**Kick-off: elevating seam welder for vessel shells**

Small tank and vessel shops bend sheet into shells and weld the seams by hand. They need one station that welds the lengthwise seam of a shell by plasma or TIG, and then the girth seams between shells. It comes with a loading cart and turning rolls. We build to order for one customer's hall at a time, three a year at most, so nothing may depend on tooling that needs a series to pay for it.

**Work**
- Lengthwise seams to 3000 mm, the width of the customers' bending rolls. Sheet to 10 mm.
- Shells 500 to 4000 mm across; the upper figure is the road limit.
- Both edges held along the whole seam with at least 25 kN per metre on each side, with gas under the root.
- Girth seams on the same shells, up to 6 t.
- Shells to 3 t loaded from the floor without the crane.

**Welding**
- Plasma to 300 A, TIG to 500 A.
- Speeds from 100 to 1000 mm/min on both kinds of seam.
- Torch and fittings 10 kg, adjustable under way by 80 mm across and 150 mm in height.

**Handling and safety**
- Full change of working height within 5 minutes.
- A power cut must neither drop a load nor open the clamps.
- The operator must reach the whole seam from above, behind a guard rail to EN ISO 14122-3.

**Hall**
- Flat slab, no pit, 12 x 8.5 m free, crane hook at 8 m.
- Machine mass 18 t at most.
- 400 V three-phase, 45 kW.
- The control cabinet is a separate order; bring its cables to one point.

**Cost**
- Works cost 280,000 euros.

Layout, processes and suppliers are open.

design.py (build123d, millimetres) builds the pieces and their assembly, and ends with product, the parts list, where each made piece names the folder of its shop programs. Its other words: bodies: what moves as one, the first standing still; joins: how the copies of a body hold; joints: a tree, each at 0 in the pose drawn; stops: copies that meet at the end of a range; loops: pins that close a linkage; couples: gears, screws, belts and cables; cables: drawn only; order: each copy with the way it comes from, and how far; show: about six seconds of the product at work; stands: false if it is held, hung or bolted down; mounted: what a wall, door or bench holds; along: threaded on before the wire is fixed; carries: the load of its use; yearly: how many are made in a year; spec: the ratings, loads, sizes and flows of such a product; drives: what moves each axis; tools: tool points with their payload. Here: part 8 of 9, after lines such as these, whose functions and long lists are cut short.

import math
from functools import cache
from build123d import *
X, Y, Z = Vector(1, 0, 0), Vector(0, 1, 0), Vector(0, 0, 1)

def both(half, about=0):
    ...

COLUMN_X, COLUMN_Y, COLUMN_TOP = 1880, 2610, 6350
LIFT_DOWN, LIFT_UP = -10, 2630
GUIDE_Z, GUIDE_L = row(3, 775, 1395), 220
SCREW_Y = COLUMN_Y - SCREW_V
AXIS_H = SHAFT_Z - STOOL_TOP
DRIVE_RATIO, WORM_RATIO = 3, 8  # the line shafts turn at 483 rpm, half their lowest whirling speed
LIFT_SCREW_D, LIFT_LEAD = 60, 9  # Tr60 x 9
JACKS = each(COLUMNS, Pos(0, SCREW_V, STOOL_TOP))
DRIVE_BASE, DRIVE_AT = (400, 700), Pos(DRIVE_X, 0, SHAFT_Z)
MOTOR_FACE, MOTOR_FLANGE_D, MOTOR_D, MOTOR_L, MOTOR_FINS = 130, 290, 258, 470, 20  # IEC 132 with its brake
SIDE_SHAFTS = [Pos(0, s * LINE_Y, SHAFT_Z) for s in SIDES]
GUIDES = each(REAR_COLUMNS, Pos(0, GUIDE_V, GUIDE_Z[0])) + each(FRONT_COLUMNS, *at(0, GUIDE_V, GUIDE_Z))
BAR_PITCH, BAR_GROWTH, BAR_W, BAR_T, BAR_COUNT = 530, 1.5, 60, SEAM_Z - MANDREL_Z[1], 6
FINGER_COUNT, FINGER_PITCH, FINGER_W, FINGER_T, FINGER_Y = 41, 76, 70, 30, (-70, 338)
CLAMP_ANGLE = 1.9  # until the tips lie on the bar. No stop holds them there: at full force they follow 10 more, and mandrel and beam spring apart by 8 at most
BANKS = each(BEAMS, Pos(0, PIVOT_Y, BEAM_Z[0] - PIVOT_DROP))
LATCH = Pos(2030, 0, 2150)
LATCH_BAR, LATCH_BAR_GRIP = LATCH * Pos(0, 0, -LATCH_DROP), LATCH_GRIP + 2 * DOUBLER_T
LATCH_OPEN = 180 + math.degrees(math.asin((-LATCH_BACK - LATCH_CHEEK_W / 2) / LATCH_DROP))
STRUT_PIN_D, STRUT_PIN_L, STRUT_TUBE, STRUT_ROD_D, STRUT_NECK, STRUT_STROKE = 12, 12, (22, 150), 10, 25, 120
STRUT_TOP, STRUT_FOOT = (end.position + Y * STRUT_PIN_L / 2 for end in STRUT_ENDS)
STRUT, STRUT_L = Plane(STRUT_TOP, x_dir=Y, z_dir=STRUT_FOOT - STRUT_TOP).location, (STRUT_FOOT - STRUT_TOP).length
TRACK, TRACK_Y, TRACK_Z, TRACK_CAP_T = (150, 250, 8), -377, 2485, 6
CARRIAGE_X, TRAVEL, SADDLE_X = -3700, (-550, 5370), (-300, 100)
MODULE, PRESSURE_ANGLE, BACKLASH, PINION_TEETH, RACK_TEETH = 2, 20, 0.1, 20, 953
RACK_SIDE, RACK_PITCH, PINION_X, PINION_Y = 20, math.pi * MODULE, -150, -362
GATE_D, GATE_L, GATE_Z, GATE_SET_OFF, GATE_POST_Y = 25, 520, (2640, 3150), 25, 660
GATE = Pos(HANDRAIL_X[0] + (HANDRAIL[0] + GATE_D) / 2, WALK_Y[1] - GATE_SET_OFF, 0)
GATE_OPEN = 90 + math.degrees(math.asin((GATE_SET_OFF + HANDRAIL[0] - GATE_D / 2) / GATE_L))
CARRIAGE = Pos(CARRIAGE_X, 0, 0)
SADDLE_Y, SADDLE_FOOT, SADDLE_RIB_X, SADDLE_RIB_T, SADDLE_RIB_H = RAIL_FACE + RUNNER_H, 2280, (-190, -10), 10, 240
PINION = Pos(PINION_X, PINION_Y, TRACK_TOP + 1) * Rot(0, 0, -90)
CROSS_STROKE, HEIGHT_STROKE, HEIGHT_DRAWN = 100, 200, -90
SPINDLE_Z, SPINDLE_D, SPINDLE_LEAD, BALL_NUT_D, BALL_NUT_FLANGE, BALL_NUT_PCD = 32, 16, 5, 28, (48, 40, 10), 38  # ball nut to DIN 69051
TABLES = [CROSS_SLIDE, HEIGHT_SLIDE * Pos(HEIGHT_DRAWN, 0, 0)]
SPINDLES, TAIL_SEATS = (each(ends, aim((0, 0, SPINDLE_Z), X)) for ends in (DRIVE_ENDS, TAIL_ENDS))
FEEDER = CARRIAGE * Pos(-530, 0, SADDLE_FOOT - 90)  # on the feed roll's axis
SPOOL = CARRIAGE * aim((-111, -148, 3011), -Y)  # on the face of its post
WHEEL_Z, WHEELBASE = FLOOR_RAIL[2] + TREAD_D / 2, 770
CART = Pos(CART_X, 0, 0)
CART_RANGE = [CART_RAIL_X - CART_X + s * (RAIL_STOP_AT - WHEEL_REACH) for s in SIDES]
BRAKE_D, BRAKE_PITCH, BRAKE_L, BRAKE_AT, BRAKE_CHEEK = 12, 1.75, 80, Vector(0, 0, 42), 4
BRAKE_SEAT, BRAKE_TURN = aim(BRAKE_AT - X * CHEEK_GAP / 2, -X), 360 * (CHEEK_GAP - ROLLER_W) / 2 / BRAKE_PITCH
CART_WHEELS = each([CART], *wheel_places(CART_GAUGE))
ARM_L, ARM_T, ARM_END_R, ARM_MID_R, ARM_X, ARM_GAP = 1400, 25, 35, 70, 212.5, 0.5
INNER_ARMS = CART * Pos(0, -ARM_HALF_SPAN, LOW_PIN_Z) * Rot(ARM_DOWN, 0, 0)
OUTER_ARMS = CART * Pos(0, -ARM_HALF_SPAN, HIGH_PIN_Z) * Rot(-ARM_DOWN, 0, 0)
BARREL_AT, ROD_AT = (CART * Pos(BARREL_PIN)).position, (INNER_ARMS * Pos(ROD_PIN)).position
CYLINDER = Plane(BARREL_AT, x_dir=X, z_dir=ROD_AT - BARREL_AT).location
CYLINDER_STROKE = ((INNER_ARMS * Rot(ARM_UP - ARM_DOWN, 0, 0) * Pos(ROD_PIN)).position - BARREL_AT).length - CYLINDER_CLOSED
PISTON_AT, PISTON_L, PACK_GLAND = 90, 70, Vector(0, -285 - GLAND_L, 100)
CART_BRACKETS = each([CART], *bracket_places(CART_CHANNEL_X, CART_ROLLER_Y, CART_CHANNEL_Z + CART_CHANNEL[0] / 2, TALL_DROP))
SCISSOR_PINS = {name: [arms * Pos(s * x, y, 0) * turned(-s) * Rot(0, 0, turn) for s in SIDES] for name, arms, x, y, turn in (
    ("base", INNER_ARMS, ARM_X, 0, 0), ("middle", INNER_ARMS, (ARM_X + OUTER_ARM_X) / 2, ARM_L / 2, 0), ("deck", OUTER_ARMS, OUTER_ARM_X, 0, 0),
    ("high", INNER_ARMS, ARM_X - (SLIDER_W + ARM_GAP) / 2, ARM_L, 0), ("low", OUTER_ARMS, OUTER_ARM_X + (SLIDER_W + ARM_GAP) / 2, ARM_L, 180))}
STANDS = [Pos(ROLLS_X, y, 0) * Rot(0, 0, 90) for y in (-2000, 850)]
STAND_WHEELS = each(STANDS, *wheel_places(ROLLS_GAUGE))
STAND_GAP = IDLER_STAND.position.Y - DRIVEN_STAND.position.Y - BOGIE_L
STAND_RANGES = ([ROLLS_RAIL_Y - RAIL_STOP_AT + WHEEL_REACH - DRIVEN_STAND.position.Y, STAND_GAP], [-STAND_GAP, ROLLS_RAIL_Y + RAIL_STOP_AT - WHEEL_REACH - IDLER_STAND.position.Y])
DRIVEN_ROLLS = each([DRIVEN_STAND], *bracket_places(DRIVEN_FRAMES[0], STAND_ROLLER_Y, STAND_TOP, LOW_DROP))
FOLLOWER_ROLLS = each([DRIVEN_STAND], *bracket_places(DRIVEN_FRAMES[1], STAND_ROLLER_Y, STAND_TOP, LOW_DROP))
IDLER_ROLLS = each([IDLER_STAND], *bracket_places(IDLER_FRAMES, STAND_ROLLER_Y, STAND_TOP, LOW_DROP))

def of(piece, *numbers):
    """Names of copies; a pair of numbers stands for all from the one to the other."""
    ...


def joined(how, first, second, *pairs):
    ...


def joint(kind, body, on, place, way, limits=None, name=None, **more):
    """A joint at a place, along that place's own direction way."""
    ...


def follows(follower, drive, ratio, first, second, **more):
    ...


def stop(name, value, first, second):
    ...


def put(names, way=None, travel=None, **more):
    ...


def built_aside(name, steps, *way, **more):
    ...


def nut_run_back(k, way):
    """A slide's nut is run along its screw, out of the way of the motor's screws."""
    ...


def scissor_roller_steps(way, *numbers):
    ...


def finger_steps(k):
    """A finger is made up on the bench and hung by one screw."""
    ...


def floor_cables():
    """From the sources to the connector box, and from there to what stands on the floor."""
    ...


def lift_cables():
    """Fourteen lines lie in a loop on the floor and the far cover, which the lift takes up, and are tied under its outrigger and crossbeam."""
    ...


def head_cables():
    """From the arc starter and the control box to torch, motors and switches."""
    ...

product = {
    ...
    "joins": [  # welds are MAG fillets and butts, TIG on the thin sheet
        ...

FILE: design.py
        *joined("press", "Loose bearing outer ring", "Tail end", (1, 1), (2, 2)),
        *joined("snap", "Circlip 10", "Cross screw", (1, 1)),
        *joined("weld", "Upright", "Upright foot", (1, 1)),
        *joined("weld", "Upright rib", "Upright foot", (1, 1)),
        *joined("weld", "Upright rib", "Upright", (1, 1)),
        *joined("snap", "Circlip 10", "Height screw", (2, 1)),
        *joined("press", "Clinch nut", "Control shell", (1, 1), (2, 1), (3, 1), (4, 1)),
        *joined("press", "Standoff", "Control shell", (1, 1), (2, 1), (3, 1), (4, 1), (5, 1), (6, 1), (7, 1), (8, 1)),
        *joined("weld", "Control floor", "Control shell", (1, 1)),
        *joined("weld", "Control roof", "Control shell", (1, 1)),
        *joined("weld", "Rail stop", "Floor rail", (1, 1), (2, 1), (3, 2), (4, 2), (5, 3), (6, 3), (7, 4), (8, 4)),
        *joined("weld", "Barrel beam", "Cart base", (1, 1)),
        *joined("weld", "Cart rib", "Cart base", (1, 1), (2, 1)),
        *joined("weld", "Cart rib", "Barrel beam", (1, 1), (2, 1)),
        *joined("weld", "Barrel lug", "Barrel beam", (1, 1), (2, 1)),
        *joined("weld", "Wheel cheek", "Cart base", (1, 1), (2, 1), (3, 1), (4, 1), (5, 1), (6, 1), (7, 1)),
        *joined("weld", "Brake cheek", "Cart base", (1, 1)),
        *joined("weld", "Scissor lug", "Cart base", (1, 1), (2, 1), (3, 1), (4, 1)),
        *joined("press", "Needle cup", "Flanged roller", (1, 9), (2, 9), (3, 10), (4, 10), (5, 11), (6, 11), (7, 12), (8, 12)),
        *joined("snap", "Circlip 25", "Wheel pin", (9, 1), (10, 2), (11, 3), (12, 4)),
        *joined("weld", "Torque tube", "Scissor arm", (1, 1), (1, 2)),
        *joined("weld", "Rod lug", "Torque tube", (1, 1), (2, 1)),
        *joined("press", "Arm bush", "Scissor arm", (1, 1), (2, 1), (3, 2), (4, 2), (5, 3), (6, 3), (7, 4), (8, 4)),
        *joined("press", "Roller liner", "Scissor roller", (1, 1), (2, 2), (3, 3), (4, 4)),
        *joined("weld", "Outer tie", "Scissor arm", (1, 3), (1, 4)),
        *joined("snap", "Circlip 25", "Scissor pin", (13, 1), (14, 2), (19, 3), (20, 4), (21, 5), (22, 6)),
        *joined("snap", "Circlip 25", "Scissor axle", (15, 1), (16, 2), (17, 3), (18, 4)),
        *joined("weld", "Scissor race", "Cart base", (1, 1), (2, 1)),
        *joined("weld", "Cart side beam", "Cart base", (1, 1), (2, 1)),
        *joined("weld", "Cart end beam", "Cart base", (1, 1), (2, 1)),
        *joined("weld", "Cart end beam", "Cart side beam", (1, 1), (1, 2), (2, 1), (2, 2)),
        *joined("snap", "Circlip 40", "Cylinder pin", (3, 1), (4, 2)),
        *joined("weld", "Cart deck", "Scissor race", (1, 3), (1, 4)),
        *joined("weld", "Cart deck", "Scissor lug", (1, 5), (1, 6), (1, 7), (1, 8)),
        *joined("weld", "Side skirt", "Cart deck", (1, 1), (2, 1)),
        *joined("weld", "End skirt", "Cart deck", (1, 1), (2, 1)),
        *joined("weld", "End skirt", "Side skirt", (1, 1), (1, 2), (2, 1), (2, 2)),
        *joined("weld", "Cart channel", "Cart deck", (1, 1), (2, 1), (3, 1), (4, 1)),
        *joined("weld", "Tall cheek", "Bracket base", (1, 1), (2, 1), (3, 2), (4, 2), (5, 3), (6, 3), (7, 4), (8, 4)),
        *joined("press", "Roller bush", "Work roller", (9, 1), (10, 2), (11, 3), (12, 4), (13, 5), (14, 6), (15, 7), (16, 8), (17, 9), (18, 10), (19, 11), (20, 12)),
        *joined("glue", "Roller tyre", "Work roller", (1, 1), (2, 2), (3, 3), (4, 4), (7, 5), (8, 6), (9, 7), (10, 8), (11, 9), (12, 10), (13, 11), (14, 12)),
        *joined("weld", "Bogie cap", "Bogie", (1, 1), (2, 1), (3, 2), (4, 2), (5, 3), (6, 3), (7, 4), (8, 4)),
        *joined("weld", "Wheel cheek", "Bogie", (8, 1), (9, 1), (10, 2), (11, 2), (12, 1), (13, 2), (14, 2), (15, 3), (16, 3), (17, 4), (18, 4), (19, 3), (20, 4), (21, 4)),
        *joined("weld", "Brake cheek", "Bogie", (2, 1), (3, 3)),
        *joined("weld", "Stand channel", "Bogie", (1, 1), (1, 2), (2, 1), (2, 2), (3, 1), (3, 2), (4, 1), (4, 2), (5, 3), (5, 4), (6, 3), (6, 4), (7, 3), (7, 4), (8, 3), (8, 4), (9, 3),
                (9, 4), (10, 3), (10, 4)),
        *joined("weld", "Drive cheek", "Bracket base", (1, 5), (2, 5), (3, 6), (4, 6)),
        *joined("glue", "Roller tyre", "Driven roller", (5, 1), (6, 2)),
        *joined("weld", "Low cheek", "Bracket base", (1, 7), (2, 7), (3, 8), (4, 8), (5, 9), (6, 9), (7, 10), (8, 10), (9, 11), (10, 11), (11, 12), (12, 12), (13, 13), (14, 13), (15, 14),
                (16, 14)),
        *joined("weld", "Speed post", "Bogie", (1, 2)),
        *joined("weld", "Speed seat", "Speed post", (1, 1)),
        *joined("rests", "Clamp hose wall", "Finger", *[(k // FINGER_COUNT + 1, k + 1) for k in range(2 * FINGER_COUNT)]),
        *joined("rests", "Return hose wall", "Finger", *[(k // FINGER_COUNT + 1, k + 1) for k in range(2 * FINGER_COUNT)]),
        *joined("weld", "Ladder bar", "Column flange", (1, 4)),
        *joined("weld", "Station plate", "Column flange", (1, 2), (2, 3)),
        *joined("rests", "Pendant", "TIG source", (1, 1)),
        *joined("clamp", "Torch cap", "Torch body", (1, 1)),
        *joined("clamp", "Torch seat", "Torch body", (1, 1)),
    ],

    "joints": [
        joint("slide", "lift", "frame", Pos(COLUMN_X, -SCREW_Y, GUIDE_Z[1]), Z, [LIFT_DOWN, LIFT_UP]),
        *[joint("hinge", f"screw {k + 1}", "frame", jack * Pos(0, 0, AXIS_H), Z) for k, jack in enumerate(JACKS)],
        joint("hinge", "near shaft", "frame", SIDE_SHAFTS[0], X),
        joint("hinge", "far shaft", "frame", SIDE_SHAFTS[1], X),
        joint("hinge", "cross shaft", "frame", DRIVE_AT, Y),
        joint("hinge", "lift rotor", "frame", DRIVE_AT * Pos(MOTOR_FACE, 0, 0), X),
        *[joint("hinge", f"guide roller {k + 1}", "lift", place, X) for k, place in enumerate(GUIDES)],
        *[joint("hinge", name, "lift", bank, -X, [0, CLAMP_ANGLE]) for name, bank in zip(("near clamp", "far clamp"), BANKS)],
        # The gas spring holds the latch against the chin or, 16 degrees past upright, against the portal; it takes under 120 N at the grips
        joint("hinge", "latch", "lift", LATCH, -Y, [0, LATCH_OPEN], holds_by="hand"),
        joint("hinge", "latch roller", "latch", LATCH_BAR, Y),
        joint("hinge", "strut tube", "lift", STRUT, X),
        joint("slide", "strut rod", "strut tube", STRUT * Pos(0, 0, STRUT_TUBE[1]), Z),
        joint("hinge", "gate", "lift", GATE * Pos(0, 0, GATE_Z[0]), Z, [0, GATE_OPEN], holds_by=["Gate hinge-1", "Gate-1"]),
        joint("slide", "carriage", "lift", CARRIAGE * Pos(0, SADDLE_Y, TRACK_Z), X, list(TRAVEL), "travel"),
        joint("hinge", "pinion", "carriage", CARRIAGE * PINION, Z),
        joint("slide", "cross slide", "carriage", TABLES[0] * Pos(0, 0, SPINDLE_Z), X, list(both(CROSS_STROKE / 2)), "cross"),
        joint("hinge", "cross screw", "carriage", SPINDLES[0], Z),
        joint("slide", "torch slide", "cross slide", TABLES[1] * Pos(0, 0, SPINDLE_Z), -X, list(both(HEIGHT_STROKE / 2, HEIGHT_DRAWN)), "height"),
        joint("hinge", "height screw", "cross slide", SPINDLES[1], Z),
        joint("hinge", "feed roll", "carriage", FEEDER, Y, name="wire feed"),
        joint("hinge", "spool", "carriage", SPOOL, Z, holds_by=["Spool spindle-1", "Spool hub-1"]),
        joint("slide", "cart", "frame", CART * Pos(0, 0, WHEEL_Z), X, CART_RANGE, lifts_off=True),
        *[joint("hinge", f"cart wheel {k + 1}", "cart", place, X) for k, place in enumerate(CART_WHEELS)],
        joint("hinge", "inner arms", "cart", INNER_ARMS, X),
        joint("hinge", "outer arms", "inner arms", INNER_ARMS * Pos(0, ARM_L / 2, 0), X),
        joint("hinge", "cart deck", "outer arms", OUTER_ARMS, X),
        joint("hinge", "cylinder", "cart", CYLINDER, X),
        joint("slide", "cylinder rod", "cylinder", CYLINDER * Pos(0, 0, PISTON_AT), Z, [0, CYLINDER_STROKE], "scissor"),
        *[joint("hinge", f"cart roller {k + 1}", "cart deck", place, X) for k, place in enumerate(CART_BRACKETS)],
        *[joint("slide", name, "frame", stand * Pos(0, 0, WHEEL_Z), X, limits, lifts_off=True) for name, stand, limits in zip(("driven stand", "idler stand"), STANDS, STAND_RANGES)],
        *[joint("hinge", f"stand wheel {k + 1}", "driven stand" if k < 4 else "idler stand", place, X) for k, place in enumerate(STAND_WHEELS)],
        *[joint("hinge", f"driven roll {k + 1}", "driven stand", place, X) for k, place in enumerate(DRIVEN_ROLLS)],
        *[joint("hinge", f"follower roll {k + 1}", "driven stand", place, X) for k, place in enumerate(FOLLOWER_ROLLS)],
        *[joint("hinge", f"idler roll {k + 1}", "idler stand", place, X) for k, place in enumerate(IDLER_ROLLS)],
        *[joint("screw", f"brake {k + 1}", body, (CART_WHEELS + STAND_WHEELS)[4 * k + BRAKE_CHEEK // 2] * BRAKE_SEAT, -Z, [0, BRAKE_TURN], pitch=BRAKE_PITCH)
          for k, body in enumerate(("cart", "driven stand", "idler stand"))],
    ],
    "couples": [
        follows("screw 1", "lift", -360 / LIFT_LEAD, "Rear lift screw-1", "Lift nut-1", unit=True),
        follows("screw 2", "lift", -360 / LIFT_LEAD, "Front lift screw-1", "Lift nut-3", unit=True),
        follows("screw 3", "lift", -360 / LIFT_LEAD, "Rear lift screw-2", "Lift nut-2", unit=True),
        follows("screw 4", "lift", -360 / LIFT_LEAD, "Front lift screw-2", "Lift nut-4", unit=True),
        follows("near shaft", "screw 1", WORM_RATIO, "Jack worm-1", "Rear lift screw-1", unit=True),
        follows("far shaft", "screw 3", -WORM_RATIO, "Jack worm-2", "Rear lift screw-2", unit=True),
        follows("cross shaft", "near shaft", -1, "Bevel shaft-1", "Bevel shaft-3", unit=True),
        follows("lift rotor", "cross shaft", -DRIVE_RATIO, "Lift motor rotor-1", "Drive output shaft-1", unit=True),
        *[follows(f"guide roller {k + 1}", "lift", None, f"Flanged roller-{k + 1}", rail, friction=True)
          for k, rail in enumerate(of("Rear guide rail", 1, 2) + of("Front guide rail", 1, 1, 1, 2, 2, 2))],
        follows("pinion", "travel", -360 / (PINION_TEETH * RACK_PITCH), "Pinion-1", "Rack-1"),
        follows("cross screw", "cross", 360 / SPINDLE_LEAD, "Cross screw-1", "Ball nut-1", unit=True),
        follows("height screw", "height", -360 / SPINDLE_LEAD, "Height screw-1", "Ball nut-2", unit=True),
        *[follows(f"cart wheel {k + 1}", "cart", None, f"Flanged roller-{k + 9}", f"Floor rail-{k % 2 + 1}", friction=True) for k in range(4)],
        *[follows(f"stand wheel {k + 1}", "driven stand" if k < 4 else "idler stand", None, f"Flanged roller-{k + 13}", f"Floor rail-{4 - k % 2}", friction=True) for k in range(8)],
    ],
    "loops": [
        {"between": ["cylinder rod", "inner arms"], "at": list(ROD_AT), "axis": [1, 0, 0]},
        {"between": ["strut rod", "latch"], "at": list(STRUT_FOOT), "axis": [0, 1, 0]},
        {"between": ["cart", "outer arms"], "type": "slot", "at": list(SCISSOR_PINS["low"][1].position), "axis": [1, 0, 0], "along": [0, 1, 0]},
        {"between": ["cart deck", "inner arms"], "type": "slot", "at": list(SCISSOR_PINS["high"][1].position), "axis": [1, 0, 0], "along": [0, 1, 0]},
    ],
    "stops": [
        stop("lift", LIFT_DOWN, "Guide cheek-1", "Lift stop-1"),
        stop("lift", LIFT_UP, "Guide cheek-1", "Lift stop-5"),
        stop("latch", 0, "Latch roller-1", "Mandrel nose-1"),
        stop("latch", LATCH_OPEN, "Latch cheek-1", "Portal web-1"),
        stop("gate", 0, "Gate-1", "Handrail post-4"),
        stop("gate", GATE_OPEN, "Gate-1", "Handrail-1"),
        *[stop(f"brake {k + 1}", BRAKE_TURN, f"Wheel brake-{k + 1}", f"Flanged roller-{11 + 4 * k}") for k in range(3)],
        *[stop("travel", end, "Carriage saddle-1", f"Buffer-{k + 1}") for k, end in enumerate(TRAVEL)],
        stop("cross", -CROSS_STROKE / 2, "Slide table-1", "Drive end-1"),
        stop("cross", CROSS_STROKE / 2, "Slide table-1", "Tail end-1"),
        stop("height", HEIGHT_DRAWN + HEIGHT_STROKE / 2, "Slide table-2", "Drive end-2"),
        stop("height", HEIGHT_DRAWN - HEIGHT_STROKE / 2, "Slide table-2", "Tail end-2"),
        stop("cart", CART_RANGE[0], "Flanged roller-9", "Rail stop-2"),
        stop("cart", CART_RANGE[1], "Flanged roller-11", "Rail stop-1"),
        *[stop("scissor", end, "Cylinder rod-1", "Cylinder barrel-1") for end in (0, CYLINDER_STROKE)],
        stop("driven stand", STAND_RANGES[0][0], "Flanged roller-13", "Rail stop-8"),
        stop("driven stand", STAND_GAP, "Bogie cap-2", "Bogie cap-5"),
        stop("idler stand", -STAND_GAP, "Bogie cap-5", "Bogie cap-2"),
        stop("idler stand", STAND_RANGES[1][1], "Flanged roller-19", "Rail stop-7"),
    ],
    "drives": [
        # 36.2 N m x 24 through gearboxes of 75% and screws of 33%, on a lead of 9
        {"joint": "lift", "by": ["Lift motor-1", "Lift motor rotor-1"], "rated": 150000, "peak": 250000, "speed": 9, "brake": True},
        # 6 bar, 250 from the pivots, on a hose that still bears 68 wide when the tips have gone down by 22: 3 t a metre at the tips
        *[{"joint": name, "by": [f"Clamp hose-{k}", f"Clamp hose wall-{k}"], "rated": 31600, "peak": 37000, "speed": 2} for k, name in ((1, "near clamp"), (2, "far clamp"))],
        # 10 N m on a pitch radius of 20, at 15 rpm. It has no brake: the worm locks itself
        {"joint": "travel", "by": ["Travel motor-1", "Travel motor shaft-1"], "rated": 500, "peak": 1200, "speed": 31.4, "brake": True},
        # 1.6 N m at 230 rpm on a lead of 5
        *[{"joint": name, "by": [f"Slide motor-{k}", f"Slide motor shaft-{k}"], "rated": 1800, "peak": 2700, "speed": 19, "brake": True} for k, name in ((1, "cross"), (2, "height"))],
        {"joint": "wire feed", "by": ["Wire feeder-1", "Feed roll-1"], "rated": 4, "peak": 8, "speed": 290},
        # 200 bar on a bore of 110, at 5.5 l/min; 3 t asks 161 kN at the start. It has no brake: the check valve holds it
        {"joint": "scissor", "by": ["Cylinder barrel-1", "Cylinder rod-1"], "rated": 190000, "peak": 199000, "speed": 9.6, "brake": True},
        # 2.1 N m through 1100:1 at 30%: 1200 mm/min at the rim. They have no brakes: the worms lock themselves
        *[{"joint": f"driven roll {k}", "by": [f"Roll motor-{k}", f"Roll shaft-{k}"], "rated": 600, "peak": 1000, "speed": 9.2, "brake": True} for k in (1, 2)],
    ],
    # The control cabinet, with the main switch and the breaker of each supply below, is left out; its lines end in the connector box
    # 400 V, 16 A each: reversing contactors and brake rectifier -> lift motor and its brake, 11.4 A, cable 16; contactor -> power pack, 4.8 A, and its lowering valve, cable 12.
    # 400 V, 125 A at the inlet: safety contactor -> the two sources, cables 22; each has a remote lead, cable 10, for start, current, slope and arc-on.
    # Welding current, on 120 mm2, which bears 500 A: one source at a time, by the change-over switch -> chain -> arc starter -> torch, and back from the lug on the
    #   mandrel's root or, at the rolls, from the work clamp, so that none passes through a bearing. The plasma torch drawn takes the plasma source's 300 A; for the TIG
    #   source it is exchanged for a 500 A torch with the same barrel and leads, which comes with the machine and is not drawn
    # Torch: water from the plasma source's cooler and back, 4.3 l/min, hoses 12; plasma gas and shield gas, hoses 8; pilot arc, 15 A, cable 7. All five run
    #   source -> connector box -> duct -> chain -> arc starter -> torch. The cooler's flow switch blocks the arc of either source. The mandrel takes the shop's water, hoses 16.
    # Earth: a core in each mains cable, to the housing that it enters; in the control box from a terminal to a stud on the shell and one on the door.
    # 230 V, 10 A: multicore 19, 36 x 1 mm2, through the chain -> terminals -> DC drive (travel motor, 180 V, 1.4 A, and its encoder, cable 7) and feeder drive; trailing cable 10 ->
    #   speed box -> both roll motors, 2.6 A, and their tachometers.
    # 42 V, 3 A, isolated: feeder drive -> wire feeder, 2 A, and its tachometer, cable 5.
    # 24 V, 10 A: the same multicore -> one board for each slide motor (2.2 A, limited to 3.5 A) and its brake (0.25 A), cable 6, which also takes its encoder to the
    #   terminals; cable 10 -> valve block (four coils, 0.2 A); cable 6 -> the arc starter's valves.
    # Inputs, 24 V: four switches on the rear columns; two on the track and one at the latch, through the valve block; four on the slides and three jog switches, through
    #   the terminals; the pendant, cable 14 (lift, travel, slides, scissor and rolls, all hold-to-run, and the weld's start and end); a pedal for each clamp, cable 7.
    #   The clamps shut only with the latch shut, and open only with the arc out.
    # Five stop buttons lie in one two-channel chain: on the carriage, the pendant and the speed box, and on two columns, cables 7. Each opens the cabinet's safety relay, which
    #   drops the 400, 230 and 24 V of all drives and the sources' contactor, so the arc goes out; the brakes close without power, and the air valves stay as they are.
    "cables": [
        *floor_cables(), *lift_cables(), *head_cables(),
    ],
    "carries": [
        {"on": of("Roller tyre", (1, 4)), "newtons": 30000},
        {"on": of("Roller tyre", (5, 14)), "newtons": 60000},
        {"on": ["Walkway tread-1"], "newtons": 1500},
    ],
    # Feet, plates, rails and the connector box are anchored to the floor; the two sources only stand on it
    "mounted": [*of("Column foot", (1, 4)), "Drive base-1", *of("Bearing sole", 1, 2), *of("Floor rail", (1, 4)), "Connector box-1", "Plasma source-1", "TIG source-1"],
    "order": [
        *built_aside("column 1", [
            put(of("Column foot", 1), Z, 20),
            *built_aside("mast 1", [
                put(of("Mast back", 1), Z, 20), put(of("Mast web", 1), Y, 20), put(of("Rear mast face", 1), Y, 20), put(of("Mast stiffener", (1, 4)), -X, 120),
                put(of("Mast stiffener", (5, 8)), X, 120), put(of("Rear guide rail", 1), Y, 20),
            ], Z, 20),
            put(of("Column web", 1), -Y, 360), put(of("Column flange", 1), -X, 380), put(of("Column tie flange", 1), X, 380), put(of("Bolt M16x25", (1, 14)), -Y, 50),
            put(of("Anchor post", 1, 2), Z, 20), put(of("Stool bearer", 1, 2), Z, 20), put(of("Stool plate", 1), Z, 20), put(of("Cover cleat", 1), Z, 20), put(of("Lift stop", 1), Y, 40),
            put(of("Cap screw M12x70", 1, 2), Y, 100),
        ], Z, 20),
        *built_aside("column 2", [
            put(of("Column foot", 2), Z, 20),
            *built_aside("mast 2", [
                put(of("Mast back", 2), Z, 20), put(of("Mast web", 2), -Y, 20), put(of("Rear mast face", 2), -Y, 20), put(of("Mast stiffener", (9, 12)), X, 120),
                put(of("Mast stiffener", (13, 16)), -X, 120), put(of("Rear guide rail", 2), -Y, 20),
            ], Z, 20),
            put(of("Column web", 2), Y, 360), put(of("Column flange", 2), -X, 380), put(of("Column tie flange", 2), X, 380), put(of("Bolt M16x25", (15, 28)), Y, 50),
            put(of("Anchor post", 3, 4), Z, 20), put(of("Stool bearer", 3, 4), Z, 20), put(of("Stool plate", 2), Z, 20), put(of("Cover cleat", 2), Z, 20), put(of("Lift stop", 2), -Y, 50),
            put(of("Cap screw M12x70", 3, 4), -Y, 100),
        ], Z, 20),
        *built_aside("column 3", [
            put(of("Column foot", 3), Z, 20),
            *built_aside("mast 3", [
                put(of("Mast back", 3), Z, 20), put(of("Mast web", 3), Y, 20), put(of("Front mast face", 1), Y, 20), put(of("Mast stiffener", (17, 20)), -X, 120),
                put(of("Mast stiffener", (21, 24)), X, 120), put(of("Front guide rail", 1), Y, 20),
            ], Z, 20),
            put(of("Column web", 3), -Y, 360), put(of("Column flange", 3), X, 380), put(of("Column tie flange", 3), -X, 380), put(of("Bolt M16x25", (29, 42)), -Y, 50),
            put(of("Anchor post", 5, 6), Z, 20), put(of("Stool bearer", 5, 6), Z, 20), put(of("Stool plate", 3), Z, 20), put(of("Lift stop", 3), Y, 40),
            put(of("Cap screw M12x70", 5, 6), Y, 100),
        ], Z, 20),
        *built_aside("column 4", [
            put(of("Column foot", 4), Z, 20),
            *built_aside("mast 4", [
                put(of("Mast back", 4), Z, 20), put(of("Mast web", 4), -Y, 20), put(of("Front mast face", 2), -Y, 20), put(of("Mast stiffener", (25, 28)), X, 120),
                put(of("Mast stiffener", (29, 32)), -X, 120), put(of("Front guide rail", 2), -Y, 20),
            ], Z, 20),
            put(of("Column web", 4), Y, 360), put(of("Column flange", 4), X, 380), put(of("Column tie flange", 4), -X, 380), put(of("Bolt M16x25", (43, 56)), Y, 50),
            put(of("Anchor post", 7, 8), Z, 20), put(of("Stool bearer", 7, 8), Z, 20), put(of("Stool plate", 4), Z, 20), put(of("Lift stop", 4), -Y, 50),
            put(of("Cap screw M12x70", 7, 8), -Y, 100),
        ], Z, 20),
        put(of("Sensor", 1, 2), Y, 70), put(of("Sensor", 3, 4), -Y, 70), put(of("Lock nut", 1, 2), -Y, 50), put(of("Lock nut", 3, 4), Y, 50),
        *built_aside("drive base", [
            put(of("Drive base", 1), Z, 20), put(of("Cover cleat", 3, 4), Z, 20),
        ], Z, 20),
        *built_aside("bearing stand 1", [
            put(of("Bearing sole", 1), Z, 20), put(of("Bearing stand", 1), Z, 20),
        ], Z, 20),
        *built_aside("bearing stand 2", [
            put(of("Bearing sole", 2), Z, 20), put(of("Bearing stand", 2), Z, 20),
        ], Z, 20),
        put(of("Drive gearbox", 1) + of("Drive output shaft", 1) + of("Lift motor", 1) + of("Lift motor rotor", 1), Z, 20), put(of("Bolt M16x45", (1, 4)), Z, 70),
        *built_aside("cross shaft 1", [
            put(of("Cross shaft", 1), Z, 20), put(of("Shaft coupling", 1), -Y, 70), put(of("Shaft coupling", 2), Y, 70), put(of("Coupling pin", 1), -X, 60), put(of("Coupling pin", 2), X, 60),
        ], -Y, 70),
        *built_aside("cross shaft 2", [
            put(of("Cross shaft", 2), Z, 20), put(of("Shaft coupling", 3), -Y, 70), put(of("Shaft coupling", 4), Y, 70), put(of("Coupling pin", 3), -X, 60), put(of("Coupling pin", 4), X, 60),
        ], Y, 70),
        put(of("Bevel housing", 1) + of("Bevel shaft", 1, 3), -Y, 230), put(of("Bevel housing", 2) + of("Bevel shaft", 2, 4), Y, 230), put(of("Bolt M10x30", (1, 8)), Z, 50),
        put(of("Shaft coupling", 5, 6), X, 70), put(of("Jack housing", 1) + of("Jack worm", 1) + of("Rear lift screw", 1) + of("Lift nut", 1), X, 530),
        put(of("Jack housing", 2) + of("Jack worm", 2) + of("Rear lift screw", 2) + of("Lift nut", 2), X, 530), put(of("Bolt M16x40", (1, 8)), Z, 60),
        *built_aside("side shaft 1", [
            put(of("Side shaft", 1), Z, 20), put(of("Pillow block", 1) + of("Pillow block ring", 1), X, 1770), put(of("Shaft coupling", 7), -X, 70), put(of("Shaft coupling", 8), X, 70),
            put(of("Coupling pin", 5), Y, 60), put(of("Coupling pin", 6), -Y, 60),
        ], X, 1810),
        *built_aside("side shaft 2", [
            put(of("Side shaft", 2), Z, 20), put(of("Pillow block", 2) + of("Pillow block ring", 2), X, 1770), put(of("Shaft coupling", 9), -X, 70), put(of("Shaft coupling", 10), X, 70),
            put(of("Coupling pin", 7), Y, 60), put(of("Coupling pin", 8), -Y, 60),
        ], X, 1810),
        put(of("Bolt M12x35", (1, 4)), Z, 60), put(of("Jack housing", 3) + of("Jack worm", 3) + of("Front lift screw", 1) + of("Lift nut", 3), X, 530),
        put(of("Jack housing", 4) + of("Jack worm", 4) + of("Front lift screw", 2) + of("Lift nut", 4), X, 530), put(of("Bolt M16x40", (9, 16)), Z, 60),
        put(of("Set screw M6x10", (1, 10)), Z, 20), *[put(of("Coupling hood", k), path=[[0, 0, 130], [0, 700 if k < 5 else -700, 0]]) for k in range(1, 9)],
        put(of("Coupling hood", 9, 10), Z, 300), put(of("Button screw M6x12", (3, 12)), Z, 30),
        *built_aside("side cover", [
            put(of("Side cover half", 1), Z, 20), put(of("Side cover half", 2), Z, 290), put(of("Foot guard half", 1), Z, 30), put(of("Foot guard half", 2), Z, 250),
        ], Z, 220),
        *built_aside("side cover 2", [
            put(of("Side cover half", 3), Z, 20), put(of("Side cover half", 4), Z, 290),
        ], Z, 220),
        put(of("Bolt M10x20", 1, 2, 5, 6), -Y, 40), put(of("Bolt M10x20", 3, 4, 7, 8), Y, 40),
        *built_aside("rear cover", [
            put(of("Near rear cover", 1), Z, 20), put(of("Rear cover side", 1), X, 30),
        ], Z, 240),
        *built_aside("rear cover 2", [
            put(of("Far rear cover", 1), Z, 20), put(of("Rear cover side", 2), X, 30),
        ], Z, 240),
        put(of("Bolt M10x20", 9, 11, 13, 15), -X, 40), put(of("Bolt M10x20", 10, 12, 14, 16), X, 40),
        *built_aside("rear crossbeam", [
            put(of("Crossbeam bottom flange", 1), Z, 20), put(of("Crossbeam web", 1), Z, 20), put(of("Crossbeam top flange", 1), Z, 20), put(of("Crossbeam rib", (1, 4)), -X, 140),
            put(of("Crossbeam rib", (5, 8)), X, 140), put(of("Crossbeam block", 1), -Y, 20), put(of("Crossbeam block", 2), Y, 20), put(of("Nut plate", 1, 2), -Z, 20),
            put(of("Leg cap", 1, 2), Z, 20), put(of("Duct cleat", 1), X, 20), put(of("Cable outrigger", 1), X, 20), put(of("Guide shim", 1), -Y, 20), put(of("Guide shim", 2), Y, 30),
            *built_aside("guide 1", [
                put(of("Guide base", 1), Z, 20), put(of("Guide cheek", 1, 2), -Y, 20),
                *built_aside("bushed roller 1", [
                    put(of("Flanged roller", 1), Z, 20), put(of("Roller bush", 1), X, 110),
                ], -Y, 150),
                put(of("Roller pin", 1), X, 160), put(of("Circlip 25", 1), -X, 20),
            ], -Y, 20),
            *built_aside("guide 2", [
                put(of("Guide base", 2), Z, 20), put(of("Guide cheek", 3, 4), Y, 30),
                *built_aside("bushed roller 2", [
                    put(of("Flanged roller", 2), Z, 20), put(of("Roller bush", 2), -X, 110),
                ], Y, 150),
                put(of("Roller pin", 2), -X, 160), put(of("Circlip 25", 2), X, 20),
            ], Y, 20),
            put(of("Bolt M10x25", (1, 4)), -Y, 50), put(of("Bolt M10x25", (5, 8)), Y, 50),
        ], Z, 3300),
        *built_aside("portal", [
            put(of("Portal bottom flange", 1), Z, 20), put(of("Portal web", 1), Z, 20), put(of("Portal top flange", 1, 2), Z, 330), put(of("Portal rib", (1, 4)), X, 120),
            put(of("Portal rib", 5, 6), -X, 120), put(of("Latch rib", 1), -X, 120), put(of("Latch ledge", 1), X, 120), put(of("Hump cap", 1), Z, 20), put(of("Hump post", 1, 2), X, 110),
            put(of("Hump slope", 1, 2), X, 120), put(of("Roof rib", 1, 2), X, 120), put(of("Portal leg", 1), -Y, 20), put(of("Portal leg", 2), Y, 20), put(of("Nut plate", 3, 4), -Z, 20),
            put(of("Leg cap", 3, 4), X, 260), put(of("Short brace flange", 1, 2), X, 230), put(of("Brace web", 1, 2), X, 150), put(of("Long brace flange", 1, 2), X, 230),
            put(of("Guide shim", (3, 5)), -Y, 20), put(of("Guide shim", (6, 8)), Y, 30),
            *built_aside("guide 3", [
                put(of("Guide base", 3), Z, 20), put(of("Guide cheek", 5, 6), -Y, 20),
                *built_aside("bushed roller 3", [
                    put(of("Flanged roller", 3), Z, 20), put(of("Roller bush", 3), X, 110),
                ], -Y, 150),
                put(of("Roller pin", 3), X, 160), put(of("Circlip 25", 3), -X, 20),
            ], -Y, 20),
            *built_aside("guide 4", [
                put(of("Guide base", 4), Z, 20), put(of("Guide cheek", 7, 8), -Y, 20),
                *built_aside("bushed roller 4", [
                    put(of("Flanged roller", 4), Z, 20), put(of("Roller bush", 4), X, 110),
                ], -Y, 150),
                put(of("Roller pin", 4), X, 160), put(of("Circlip 25", 4), -X, 20),
            ], -Y, 20),
            *built_aside("guide 5", [
                put(of("Guide base", 5), Z, 20), put(of("Guide cheek", 9, 10), -Y, 20),
                *built_aside("bushed roller 5", [
                    put(of("Flanged roller", 5), Z, 20), put(of("Roller bush", 5), X, 110),
                ], -Y, 150),
                put(of("Roller pin", 5), X, 160), put(of("Circlip 25", 5), -X, 20),
            ], -Y, 20),
            *built_aside("guide 6", [
                put(of("Guide base", 6), Z, 20), put(of("Guide cheek", 11, 12), Y, 30),
                *built_aside("bushed roller 6", [
                    put(of("Flanged roller", 6), Z, 20), put(of("Roller bush", 6), -X, 110),
                ], Y, 150),
                put(of("Roller pin", 6), -X, 160), put(of("Circlip 25", 6), X, 20),
            ], Y, 20),
            *built_aside("guide 7", [
                put(of("Guide base", 7), Z, 20), put(of("Guide cheek", 13, 14), Y, 30),
                *built_aside("bushed roller 7", [
                    put(of("Flanged roller", 7), Z, 20), put(of("Roller bush", 7), -X, 110),
                ], Y, 150),
                put(of("Roller pin", 7), -X, 160), put(of("Circlip 25", 7), X, 20),
            ], Y, 20),
            *built_aside("guide 8", [
                put(of("Guide base", 8), Z, 20), put(of("Guide cheek", 15, 16), Y, 30),
                *built_aside("bushed roller 8", [
                    put(of("Flanged roller", 8), Z, 20), put(of("Roller bush", 8), -X, 110),
                ], Y, 150),
                put(of("Roller pin", 8), -X, 160), put(of("Circlip 25", 8), X, 20),
            ], Y, 20),
            put(of("Bolt M10x25", (9, 20)), -Y, 50), put(of("Bolt M10x25", (21, 32)), Y, 50),
        ], Z, 4780),
        put(of("Bolt M12x45", (1, 16)), -Z, 70), put(of("Lift stop", 5, 6), Z, 3010), put(of("Cap screw M12x70", 9, 10), Y, 100), put(of("Cap screw M12x70", 11, 12), -Y, 100),
        put(of("Lift stop", 7, 8), Z, 1460), put(of("Cap screw M12x70", 13, 14), Y, 100), put(of("Cap screw M12x70", 15, 16), -Y, 100),
        *built_aside("screw bracket 1", [
            put(of("Bracket back", 1), Z, 20), put(of("Bracket arm", 1), Y, 20), put(of("Bracket strut", 1), -X, 50), put(of("Bracket strut", 2), X, 50),
        ], Z, 2780),
        *built_aside("screw bracket 2", [
            put(of("Bracket back", 2), Z, 20), put(of("Bracket arm", 2), Y, 20), put(of("Bracket strut", 3), -X, 50), put(of("Bracket strut", 4), X, 50),
        ], Z, 1280),
        *built_aside("screw bracket 3", [
            put(of("Bracket back", 3), Z, 20), put(of("Bracket arm", 3), -Y, 20), put(of("Bracket strut", 5), X, 50), put(of("Bracket strut", 6), -X, 50),
        ], Z, 2780),
        *built_aside("screw bracket 4", [
            put(of("Bracket back", 4), Z, 20), put(of("Bracket arm", 4), -Y, 20), put(of("Bracket strut", 7), X, 50), put(of("Bracket strut", 8), -X, 50),
        ], Z, 1280),
        put(of("Bolt M16x35", (1, 8)), Y, 60), put(of("Bolt M16x35", (9, 16)), -Y, 60), put(of("Flange bearing", 1) + of("Flange bearing ring", 1), Z, 80),
        put(of("Flange bearing", 2) + of("Flange bearing ring", 2), Z, 80), put(of("Flange bearing", 3) + of("Flange bearing ring", 3), Z, 80),
        put(of("Flange bearing", 4) + of("Flange bearing ring", 4), Z, 80), put(of("Bolt M14x35", (1, 16)), Z, 60),
        *built_aside("side tie 1", [
            put(of("Side tie", 1), Z, 20), put(of("Side tie plate", 1), -X, 20), put(of("Side tie plate", 2), X, 20), put(of("Tie gusset", 1, 4), -Y, 70), put(of("Tie gusset", 2, 3), Y, 70),
            put(of("Gusset strip", 1), (0.9469, 0, -0.3216), 30), put(of("Gusset strip", 2), (-0.9469, 0, -0.3216), 30),
        ], Z, 440),
        *built_aside("side tie 2", [
            put(of("Side tie", 2), Z, 20), put(of("Side tie plate", 3), -X, 20), put(of("Side tie plate", 4), X, 20), put(of("Tie gusset", 5, 8), -Y, 70), put(of("Tie gusset", 6, 7), Y, 70),
            put(of("Gusset strip", 3), (0.9469, 0, -0.3216), 30), put(of("Gusset strip", 4), (-0.9469, 0, -0.3216), 30),
        ], Z, 440),
        put(of("Bolt M12x30", (1, 8), (17, 24)), X, 50), put(of("Bolt M12x30", (9, 16), (25, 32)), -X, 50),
        *built_aside("cross tie 1", [
            put(of("Cross tie", 1), Z, 20), put(of("Cross tie plate", 1), -Y, 20), put(of("Cross tie plate", 2), Y, 20),
        ], Z, 160),
        *built_aside("cross tie 2", [
            put(of("Cross tie", 2), Z, 20), put(of("Cross tie plate", 3), -Y, 20), put(of("Cross tie plate", 4), Y, 20),
        ], Z, 160),
        put(of("Bolt M12x30", (33, 36), (41, 44)), Y, 50), put(of("Bolt M12x30", (37, 40), (45, 48)), -Y, 50),
        *built_aside("pedestal", [
            put(of("Pedestal base", 1), Z, 20), put(of("Pedestal front", 1), Z, 20), put(of("Pedestal side", 1, 2), -X, 240), put(of("Pedestal side", 3), -Y, 120),
            put(of("Pedestal side", 4), Y, 120), put(of("Pedestal shelf", 1, 2), -X, 230), put(of("Pedestal cap", 1, 2), Z, 30), put(of("Pedestal back", 1), -X, 30),
            put(of("Jack block", 1), X, 20),
        ], Z, 20),
        put(of("Bolt M16x40", (17, 24)), Z, 60), put(of("Cap screw M20x70", 1), -Z, 100),
        *built_aside("mandrel", [
            put(of("Mandrel top", 1), Z, 20), put(of("Water loop", 1), -Z, 20), put(of("Water return", 1), -Z, 40), put(of("Mandrel web", 1, 2), -Z, 20), put(of("Mandrel bottom", 1), -Z, 20),
            put(of("Mandrel root", 1), -X, 90), put(of("Mandrel gusset", 1, 2), X, 3560), put(of("Mandrel end", 1), X, 20), put(of("Mandrel nose", 1), X, 20), put(of("Gas inlet", 1), Z, 20),
            put(of("Bar guide", 1) + of("Bar keeper", 1), Z, 20), put(of("Gas tube", 1), Z, 30), put(of("Gas plug", 1), X, 30), put(of("Gas fitting", 1), path=[[-20, 0, 0], [0, 0, 60]]),
        ], X, 100),
        put(of("Washer M20", (1, 8)), X, 20), put(of("Bolt M20x50", (1, 8)), X, 80), put(of("Water union", 1), path=[[-40, 0, 0], [0, 0, 320]]),
        put(of("Water union", 2), path=[[-40, 0, 0], [0, 0, 320]]), put(of("Cable lug", 1), X, 20), put(of("Bolt M12x25", 1), X, 50),
        *built_aside("clamp beam 1", [
            put(of("Clamp beam base", 1), Z, 20), put(of("Clamp beam rib", (1, 3)), Z, 20), put(of("Clamp beam web", 1), Z, 190), put(of("Clamp beam top", 1), Z, 20),
            put(of("Clamp beam slope", 1), Z, 210), put(of("Beam rear end", 1), -X, 20), put(of("Beam front end", 1), X, 20), put(of("Entry shoe", 1), Y, 20),
            put(of("Clamp hose", 1) + of("Clamp hose wall", 1), -Z, 20), put(of("Return hose", 1) + of("Return hose wall", 1), -Z, 20), put(of("Hose clamp", (1, 4)), -Z, 30),
            put(of("Cap screw M6x20", (1, 8)), -Z, 40), *[step for k in range(1, 42) for step in finger_steps(k)],
        ], Z, 840),
        *built_aside("clamp beam 2", [
            put(of("Clamp beam base", 2), Z, 20), put(of("Clamp beam rib", (4, 6)), Z, 20), put(of("Clamp beam web", 2), Z, 190), put(of("Clamp beam top", 2), Z, 20),
            put(of("Clamp beam slope", 2), Z, 210), put(of("Beam rear end", 2), -X, 20), put(of("Beam front end", 2), X, 20), put(of("Entry shoe", 2), -Y, 20),
            put(of("Clamp hose", 2) + of("Clamp hose wall", 2), -Z, 20), put(of("Return hose", 2) + of("Return hose wall", 2), -Z, 20), put(of("Hose clamp", (5, 8)), -Z, 30),
            put(of("Cap screw M6x20", (9, 16)), -Z, 40), *[step for k in range(42, 83) for step in finger_steps(k)],
        ], Z, 840),
        put(of("Bolt M20x60", (1, 8)), X, 80), put(of("Bolt M20x35", (1, 10)), X, 60), put(of("Dowel", (1, 8)), X, 80),
        put(of("Valve block", 1), Z, 20), put(of("Cap screw M8x20", 1, 2), Z, 40),
        # The wear parts go in last, the way they are changed: the bars from the front, the tips from the side with their screws from above
        *[put(of("Backing bar", k), X, BAR_PITCH * (BAR_COUNT + 2 - k)) for k in range(1, BAR_COUNT + 1)], put(of("Set screw M6x16", (1, 6)), -Y, 600),
        put(of("Bar stop", 1), X, 500), put(of("Countersunk screw M6x30", 1, 2), Z, 300), put(of("Finger tip", (1, 41)), path=[[0, 0, -10], [0, -600, 0]]),
        put(of("Finger tip", (42, 82)), path=[[0, 0, -10], [0, 600, 0]]), put(of("Cap screw M6x16", (1, 82)), Z, 300), put(of("Seam gauge", 1, 2), Z, 20),
        put(of("Sensor lug", 1), X, 50), put(of("Sensor", 5), X, 70), put(of("Lock nut", 5), path=[[-45, 0, 0], [0, -60, 0], [200, 0, 0]]), put(of("Nut M20", 1), X, 120),
        put(of("Bolt M20x50", 9), Z, 80), put(of("Latch block", 1), X, 70), put(of("Cap screw M16x100", (1, 4)), X, 180), put(of("Washer M16", (1, 4)), -X, 40), put(of("Nut M16", (1, 4)), -X, 40),
        *built_aside("stirrup", [
            put(of("Latch cheek", 1), Z, 20), put(of("Latch doubler", 1), -Y, 20),
            *built_aside("latch roller", [put(of("Latch roller", 1), Z, 20), *[put(of("Latch needle cup", k), way, 70) for k, way in ((2, -Y), (1, -Y), (3, Y), (4, Y))]], Y, 20),
            *built_aside("far cheek", [put(of("Latch cheek", 2), Z, 20), put(of("Latch doubler", 2), Y, 20), put(of("Strut boss", 1), Y, 20)], Y, 20),
            put(of("Latch bar", 1), -Y, 200), put(of("Circlip 40", 2), Y, 20),
        ], X, 120),
        put(of("Latch pin", 1), -Y, 180), put(of("Circlip 40", 1), Y, 20), put(of("Strut lug", 1), X, 80), put(of("Gas spring tube", 1) + of("Gas spring rod", 1), Y, 20),
        put(of("Shoulder screw", 1, 2), Y, 50),
        *built_aside("track", [
            put(of("Track", 1), Z, 20), put(of("Track extension", 1), -X, 20), put(of("Track cap", 1), X, 20), put(of("Extension cap", 1), -X, 20), put(of("Post rib", (1, 4)), -Y, 170),
            put(of("Post seat", 1, 2), -Z, 20), put(of("Track stop", 1, 2), Y, 20), put(of("Buffer", 1), X, 50), put(of("Buffer", 2), -X, 50), put(of("Sensor", 6), X, 70),
            put(of("Sensor", 7), -X, 70), put(of("Lock nut", 6), -X, 50), put(of("Lock nut", 7), X, 50),
            put(of("Rail pad", 1, 2, 5, 6, 9, 10, 13, 14, 17, 18), Y, 30), put(of("Rail pad", 3, 4, 7, 8, 11, 12, 15, 16), Y, 30), put(of("Track rail", 1, 2), Y, 20), put(of("Track rail", 3, 4), Y, 50),
            put(of("Cap screw M6x20", (17, 232)), Y, 40), put(of("Rack", 1), Z, 20), put(of("Cap screw M6x30", (1, 24)), Z, 50),
        ], Z, 20),
        put(of("Bolt M12x30", (49, 56)), Z, 50), put(of("Tray arm", (1, 4)), -Y, 20), put(of("Lower tray", 1), Z, 30), put(of("Lower tray extension", 1), Z, 100),
        put(of("Button screw M5x8", (1, 8)), Z, 30),
        *built_aside("tray bracket 1", [
            put(of("Tray pad", 1), Z, 20), put(of("Tray outrigger", 1), -Y, 20), put(of("Tray post", 1), Z, 20), put(of("Tray seat", 1), Z, 20),
        ], -Y, 20),
        *built_aside("tray bracket 2", [
            put(of("Tray pad", 2), Z, 20), put(of("Tray outrigger", 2), -Y, 20), put(of("Tray post", 2), Z, 20), put(of("Tray seat", 2), Z, 20),
        ], -Y, 20),
        put(of("Bolt M8x20", (1, 4)), -Y, 40), put(of("Upper tray", 1), Z, 30), put(of("Button screw M8x12", (1, 4)), Z, 30), put(of("Chain end", 1), Z, 90),
        put(of("Button screw M6x12", 1, 2), -Z, 30), put(of("Cable duct", 1), X, 80), put(of("Button screw M8x16", 1, 2), X, 40),
        *built_aside("walkway", [
            put(of("Walkway foot", 1), Z, 20), put(of("Walkway post", 1, 2), Z, 20), put(of("Walkway rung", (1, 4)), -X, 70),
            put(of("Walkway bearer", 1), Z, 20), put(of("Walkway tread", 1), Z, 20), put(of("Walkway joist", 1, 2), Z, 20),
        ], path=[[0, 0, 20], [-130, 0, 0], [0, 0, 1460]]),
        put(of("Bolt M12x25", (2, 5)), Z, 50), put(of("Handrail post", (1, 3)), Y, 20), put(of("Corner handrail post", 1), Z, 320),
        put(of("Short handrail post", 1), Z, 20), put(of("Handrail", 1, 2), Y, 20), put(of("Handrail return", 1, 2), X, 20), put(of("Handrail post", 4), Z, 20),
        put(of("Seam rail post", (1, 4)), Z, 20), put(of("Seam knee rail", (1, 3)), -Y, 100), put(of("Seam rail", 1), Z, 20),
        put(of("Gate hinge", 1) + of("Gate", 1), X, 50),
        *built_aside("ladder", [
            put(of("Ladder bar", 1), Z, 20), put(of("Ladder stile", 1, 2), X, 20), put(of("Ladder rung", (1, 7)), X, 490),
        ], X, 360),
        put(of("Runner", 1), -X, 1100), put(of("Runner", 2), -X, 1100), put(of("Runner", 3), -X, 1100), put(of("Runner", 4), -X, 1100),
        *built_aside("carriage", [
            put(of("Carriage deck", 1), Z, 20), put(of("Carriage saddle", 1), -Z, 20), put(of("Saddle rib", 1, 2), Y, 210), put(of("Feeder arm", 1), Y, 20),
            put(of("Feeder hanger", 1), -Z, 20), put(of("Spool post", 1), Z, 20), put(of("Starter arm", 1), Z, 20), put(of("Starter shelf", 1), Z, 20), put(of("Control arm", 1), Z, 20),
            put(of("Cable hoop", 1), Z, 20), put(of("Chain plate", 1), -Z, 140),
            *built_aside("cross module", [
                put(of("Cross bed", 1), Z, 20), put(of("Cross rail", 1, 2), Z, 60), put(of("Cap screw M6x20", (233, 240)), Z, 40), put(of("Runner", 5, 6), -Y, 180),
                *built_aside("cross spindle", [
                    put(of("Cross screw", 1) + of("Ball nut", 1), Z, 20), put(of("Nut block", 1), -Y, 210), put(of("Cap screw M5x20", (1, 4)), Y, 40), put(of("Drive end", 1), -Y, 80),
                    put(of("Fixed bearing outer ring", 1) + of("Fixed bearing inner ring", 1), -Y, 80), put(of("Fixed bearing outer ring", 2) + of("Fixed bearing inner ring", 2), -Y, 70),
                    put(of("Bearing spacer", 1), -Y, 60), put(of("Lock nut", 8), -Y, 50), put(of("Motor lantern", 1), -Y, 60), put(of("Flexible coupling", 1), -Y, 70),
                    put(of("Slide motor", 1) + of("Slide motor shaft", 1), -Y, 60), put(of("Cap screw M5x90", 1), Y, 100, aside=nut_run_back(1, Y)),
                    put(of("Cap screw M5x90", 2), Y, 100, aside=nut_run_back(1, Y)), put(of("Cap screw M5x90", 3), Y, 100, aside=nut_run_back(1, Y)),
                    put(of("Cap screw M5x90", 4), Y, 100, aside=nut_run_back(1, Y)), put(of("Set screw M4x8", 1, 2), Z, 20),
                ], -Y, 260),
                put(of("Tail end", 1), Y, 40), put(of("Cap screw M5x30", (1, 4)), -Y, 50), put(of("Cap screw M5x30", (5, 8)), Y, 50),
                put(of("Loose bearing outer ring", 1) + of("Loose bearing inner ring", 1), Y, 40), put(of("Circlip 10", 1), Y, 20), put(of("Sensor", 8), -Y, 70), put(of("Sensor", 9), Y, 70),
                put(of("Lock nut", 9), -Y, 50), put(of("Lock nut", 10), Y, 50), put(of("Slide table", 1), Z, 30), put(of("Cap screw M6x16", (83, 90)), Z, 40),
                put(of("Cap screw M5x20", (5, 8)), Z, 40),
            ], Z, 20),
            put(of("Cap screw M8x25", (1, 4)), -Z, 50), put(of("Arc starter", 1), Z, 20), put(of("Cap screw M6x16", (91, 94)), -Z, 40),
        ], path=[[0, 0, 20], [0, 400, 0], [0, 0, 800]]),
        put(of("Cap screw M6x22", (1, 16)), Y, 40), put(of("Chain end", 2), -X, 120), put(of("Cap screw M6x20", 241, 242), Z, 40),
        *built_aside("travel drive", [
            put(of("Travel motor", 1) + of("Travel motor shaft", 1), Z, 20), put(of("Pinion", 1), -Z, 60), put(of("Set screw M5x6", 1), -Y, 20),
        ], Z, 120),
        put(of("Cap screw M8x25", (5, 8)), Z, 50),
        *built_aside("upright", [
            put(of("Upright foot", 1), Z, 20), put(of("Upright", 1), Z, 20), put(of("Upright rib", 1), X, 180),
        ], Z, 20),
        put(of("Cap screw M8x25", (9, 12)), Z, 50),
        *built_aside("height module", [
            put(of("Height bed", 1), Z, 20), put(of("Height rail", 1, 2), -X, 60), put(of("Cap screw M6x20", (243, 254)), -X, 40), put(of("Runner", 7, 8), Z, 140),
            *built_aside("height spindle", [
                put(of("Height screw", 1) + of("Ball nut", 2), Z, 20), put(of("Nut block", 2), Z, 170), put(of("Cap screw M5x20", (9, 12)), -Z, 40), put(of("Drive end", 2), Z, 80),
                put(of("Fixed bearing outer ring", 3) + of("Fixed bearing inner ring", 3), Z, 80), put(of("Fixed bearing outer ring", 4) + of("Fixed bearing inner ring", 4), Z, 70),
                put(of("Bearing spacer", 2), Z, 60), put(of("Lock nut", 11), Z, 50), put(of("Motor lantern", 2), Z, 60), put(of("Flexible coupling", 2), Z, 70),
                put(of("Slide motor", 2) + of("Slide motor shaft", 2), Z, 60), put(of("Cap screw M5x90", 5), -Z, 100, aside=nut_run_back(2, -Z)),
                put(of("Cap screw M5x90", 6), -Z, 100, aside=nut_run_back(2, -Z)), put(of("Cap screw M5x90", 7), -Z, 100, aside=nut_run_back(2, -Z)),
                put(of("Cap screw M5x90", 8), -Z, 100, aside=nut_run_back(2, -Z)), put(of("Set screw M4x8", 3, 4), -X, 20),
            ], Z, 360),
            put(of("Tail end", 2), -Z, 40), put(of("Cap screw M5x30", (9, 12)), Z, 50), put(of("Cap screw M5x30", (13, 16)), -Z, 50),
            put(of("Loose bearing outer ring", 2) + of("Loose bearing inner ring", 2), -Z, 40), put(of("Circlip 10", 2), -Z, 20), put(of("Sensor", 10), Z, 70), put(of("Sensor", 11), -Z, 70),
            put(of("Lock nut", 12), Z, 50), put(of("Lock nut", 13), -Z, 50), put(of("Slide table", 2), -X, 30), put(of("Cap screw M6x16", (95, 102)), -X, 40),
            put(of("Cap screw M5x20", (13, 16)), -X, 40),
        ], -X, 20),
        put(of("Cap screw M8x25", (13, 16)), X, 50),
        *built_aside("ram", [
            put(of("Ram", 1), Z, 20), put(of("Torch seat", 1), -X, 20), put(of("Cap screw M6x35", 1, 2), X, 60),
            put(of("Torch body", 1) + of("Torch electrode", 1) + of("Torch nozzle", 1) + of("Torch cup", 1), -X, 40), put(of("Torch cap", 1), -X, 40),
            put(of("Cap screw M6x60", 1, 2), -X, 80), put(of("Wire guide", 1), -Z, 270), put(of("Set screw M5x10", 1), -X, 20),
        ], -X, 30),
        put(of("Cap screw M8x30", (1, 4)), -X, 50), put(of("Wire feeder", 1) + of("Feed roll", 1), -Z, 20), put(of("Cap screw M6x20", (255, 258)), Z, 40),
        put(of("Spool spindle", 1) + of("Spool hub", 1), -Y, 40), put(of("Wire spool", 1), -Y, 150), put(of("Spool nut", 1), -Y, 40),
        *built_aside("control box", [
            put(of("Control shell", 1), Z, 20), put(of("Clinch nut", (1, 4)), X, 20), put(of("Standoff", (1, 8)), X, 20), put(of("Control floor", 1), -Z, 20),
            put(of("Control roof", 1), Z, 20),
        ], Z, 20),
        put(of("Cap screw M5x10", 1, 2), Z, 30), put(of("Gland", (1, 3)) + of("Multicore gland", 1), -Z, 50), put(of("Slide drive board", 1, 2), -X, 150), put(of("Cap screw M3x8", (1, 8)), -X, 30),
        put(of("DC drive", 1) + of("Feeder drive", 1), -X, 160), put(of("Terminal row", 1), -X, 160), put(of("Button screw M4x10", (1, 6)), X, 30), put(of("Button screw M4x10", 7), X, 30),
        put(of("Earth nut", 1), -X, 160),
        *built_aside("door", [
            put(of("Control door", 1), Z, 20), put(of("Button screw M4x10", 8), -X, 30), put(of("Earth nut", 2), X, 30), put(of("Stop button", 1), -X, 70),
            put(of("Jog switch", (1, 3)), -X, 70), put(of("Fixing ring", (1, 4)), X, 70),
        ], -X, 70),

        put(of("Button screw M4x6", (1, 4)), -X, 20),
        *built_aside("floor rail 1", [
            put(of("Floor rail", 1), Z, 20), put(of("Rail stop", 1, 2), Z, 20),
        ], Z, 20),
        *built_aside("floor rail 2", [
            put(of("Floor rail", 2), Z, 20), put(of("Rail stop", 3, 4), Z, 20),
        ], Z, 20),
        *built_aside("floor rail 3", [
            put(of("Floor rail", 3), Z, 20), put(of("Rail stop", 5, 6), Z, 20),
        ], Z, 20),
        *built_aside("floor rail 4", [
            put(of("Floor rail", 4), Z, 20), put(of("Rail stop", 7, 8), Z, 20),
        ], Z, 20),
        *built_aside("cart", [
            put(of("Cart base", 1), Z, 20), put(of("Barrel beam", 1), -Z, 20), put(of("Cart rib", 1, 2), -Z, 120), put(of("Barrel lug", 1, 2), -Z, 120),
            put(of("Wheel cheek", (1, 7)) + of("Brake cheek", 1), -Z, 30), put(of("Scissor lug", (1, 4)), Z, 20),
            *built_aside("cart wheel 1", [
                put(of("Flanged roller", 9), Z, 20), put(of("Needle cup", 1), -Y, 60), put(of("Needle cup", 2), Y, 60),
            ], -X, 200),
            *built_aside("cart wheel 2", [
                put(of("Flanged roller", 10), Z, 20), put(of("Needle cup", 3), -Y, 60), put(of("Needle cup", 4), Y, 60),
            ], -X, 200),
            *built_aside("cart wheel 3", [
                put(of("Flanged roller", 11), Z, 20), put(of("Needle cup", 5), -Y, 60), put(of("Needle cup", 6), Y, 60),
            ], X, 200),
            *built_aside("cart wheel 4", [
                put(of("Flanged roller", 12), Z, 20), put(of("Needle cup", 7), -Y, 60), put(of("Needle cup", 8), Y, 60),
            ], X, 200),
            put(of("Wheel pin", (1, 4)), Y, 160), put(of("Circlip 25", (9, 12)), -Y, 20),
            *built_aside("scissor", [
                put(of("Scissor arm", 1, 2), Z, 20), put(of("Torque tube", 1), Z, 210), put(of("Rod lug", 1, 2), Z, 100), put(of("Arm bush", 1, 2), -X, 50), put(of("Arm bush", 3, 4), X, 50),
                put(of("Scissor arm", 3, 4), Z, 240), put(of("Outer tie", 1), Z, 110), put(of("Arm bush", 5, 6), -X, 50), put(of("Arm bush", 7, 8), X, 50), put(of("Scissor pin", 1), -X, 80),
                put(of("Scissor pin", 2), X, 80), put(of("Circlip 25", 13), X, 20), put(of("Circlip 25", 14), -X, 20), *scissor_roller_steps(Z, 1, 2),
                put(of("Scissor axle", 1), -X, 110), put(of("Scissor axle", 2), X, 110), put(of("Circlip 25", 15), X, 20), put(of("Circlip 25", 16), -X, 20),
                *scissor_roller_steps(-Z, 3, 4), put(of("Scissor axle", 3), X, 110), put(of("Scissor axle", 4), -X, 110), put(of("Circlip 25", 17), -X, 20),
                put(of("Circlip 25", 18), X, 20),
            ], Z, 90),
            put(of("Scissor pin", 3), -X, 90), put(of("Scissor pin", 4), X, 90), put(of("Circlip 25", 19), X, 20), put(of("Circlip 25", 20), -X, 20), put(of("Scissor race", 1), -X, 270),
            put(of("Scissor race", 2), X, 270), put(of("Cart side beam", 1, 2), Z, 20), put(of("Cart end beam", 1, 2), Z, 120), put(of("Cylinder barrel", 1) + of("Cylinder rod", 1), Z, 350),
            put(of("Cylinder pin", 1), path=[[125, 0, 0], [0, 0, -150]]), put(of("Circlip 40", 3), -X, 20), put(of("Cylinder pin", 2), path=[[125, 0, 0], [0, 0, 200]]),
            put(of("Circlip 40", 4), -X, 20), put(of("Power pack", 1), Z, 20), put(of("Bolt M8x25", (1, 4)), -Z, 50), put(of("Scissor race", 3, 4), Y, 710),
            put(of("Scissor lug", (5, 8)), Z, 90), put(of("Scissor pin", 5), -X, 80), put(of("Scissor pin", 6), X, 80), put(of("Circlip 25", 21), X, 20), put(of("Circlip 25", 22), -X, 20),
            put(of("Cart deck", 1), Z, 20), put(of("Side skirt", 1), -X, 30), put(of("Side skirt", 2), X, 30), put(of("End skirt", 1), -Y, 30), put(of("End skirt", 2), Y, 30),
            put(of("Cart channel", (1, 4)), Z, 20),
            *built_aside("roller bracket 1", [
                put(of("Bracket base", 1), Z, 20), put(of("Tall cheek", 1, 2), Z, 20),
                *built_aside("bushed roller 9", [
                    put(of("Work roller", 1), Z, 20), put(of("Roller bush", 9), X, 110), put(of("Roller tyre", 1), X, 110),
                ], Z, 240),
                put(of("Roller pin", 9), X, 160), put(of("Circlip 25", 23), -X, 20),
            ], Z, 20),
            *built_aside("roller bracket 2", [
                put(of("Bracket base", 2), Z, 20), put(of("Tall cheek", 3, 4), Z, 20),
                *built_aside("bushed roller 10", [
                    put(of("Work roller", 2), Z, 20), put(of("Roller bush", 10), X, 110), put(of("Roller tyre", 2), X, 110),
                ], Z, 240),
                put(of("Roller pin", 10), X, 160), put(of("Circlip 25", 24), -X, 20),
            ], Z, 20),
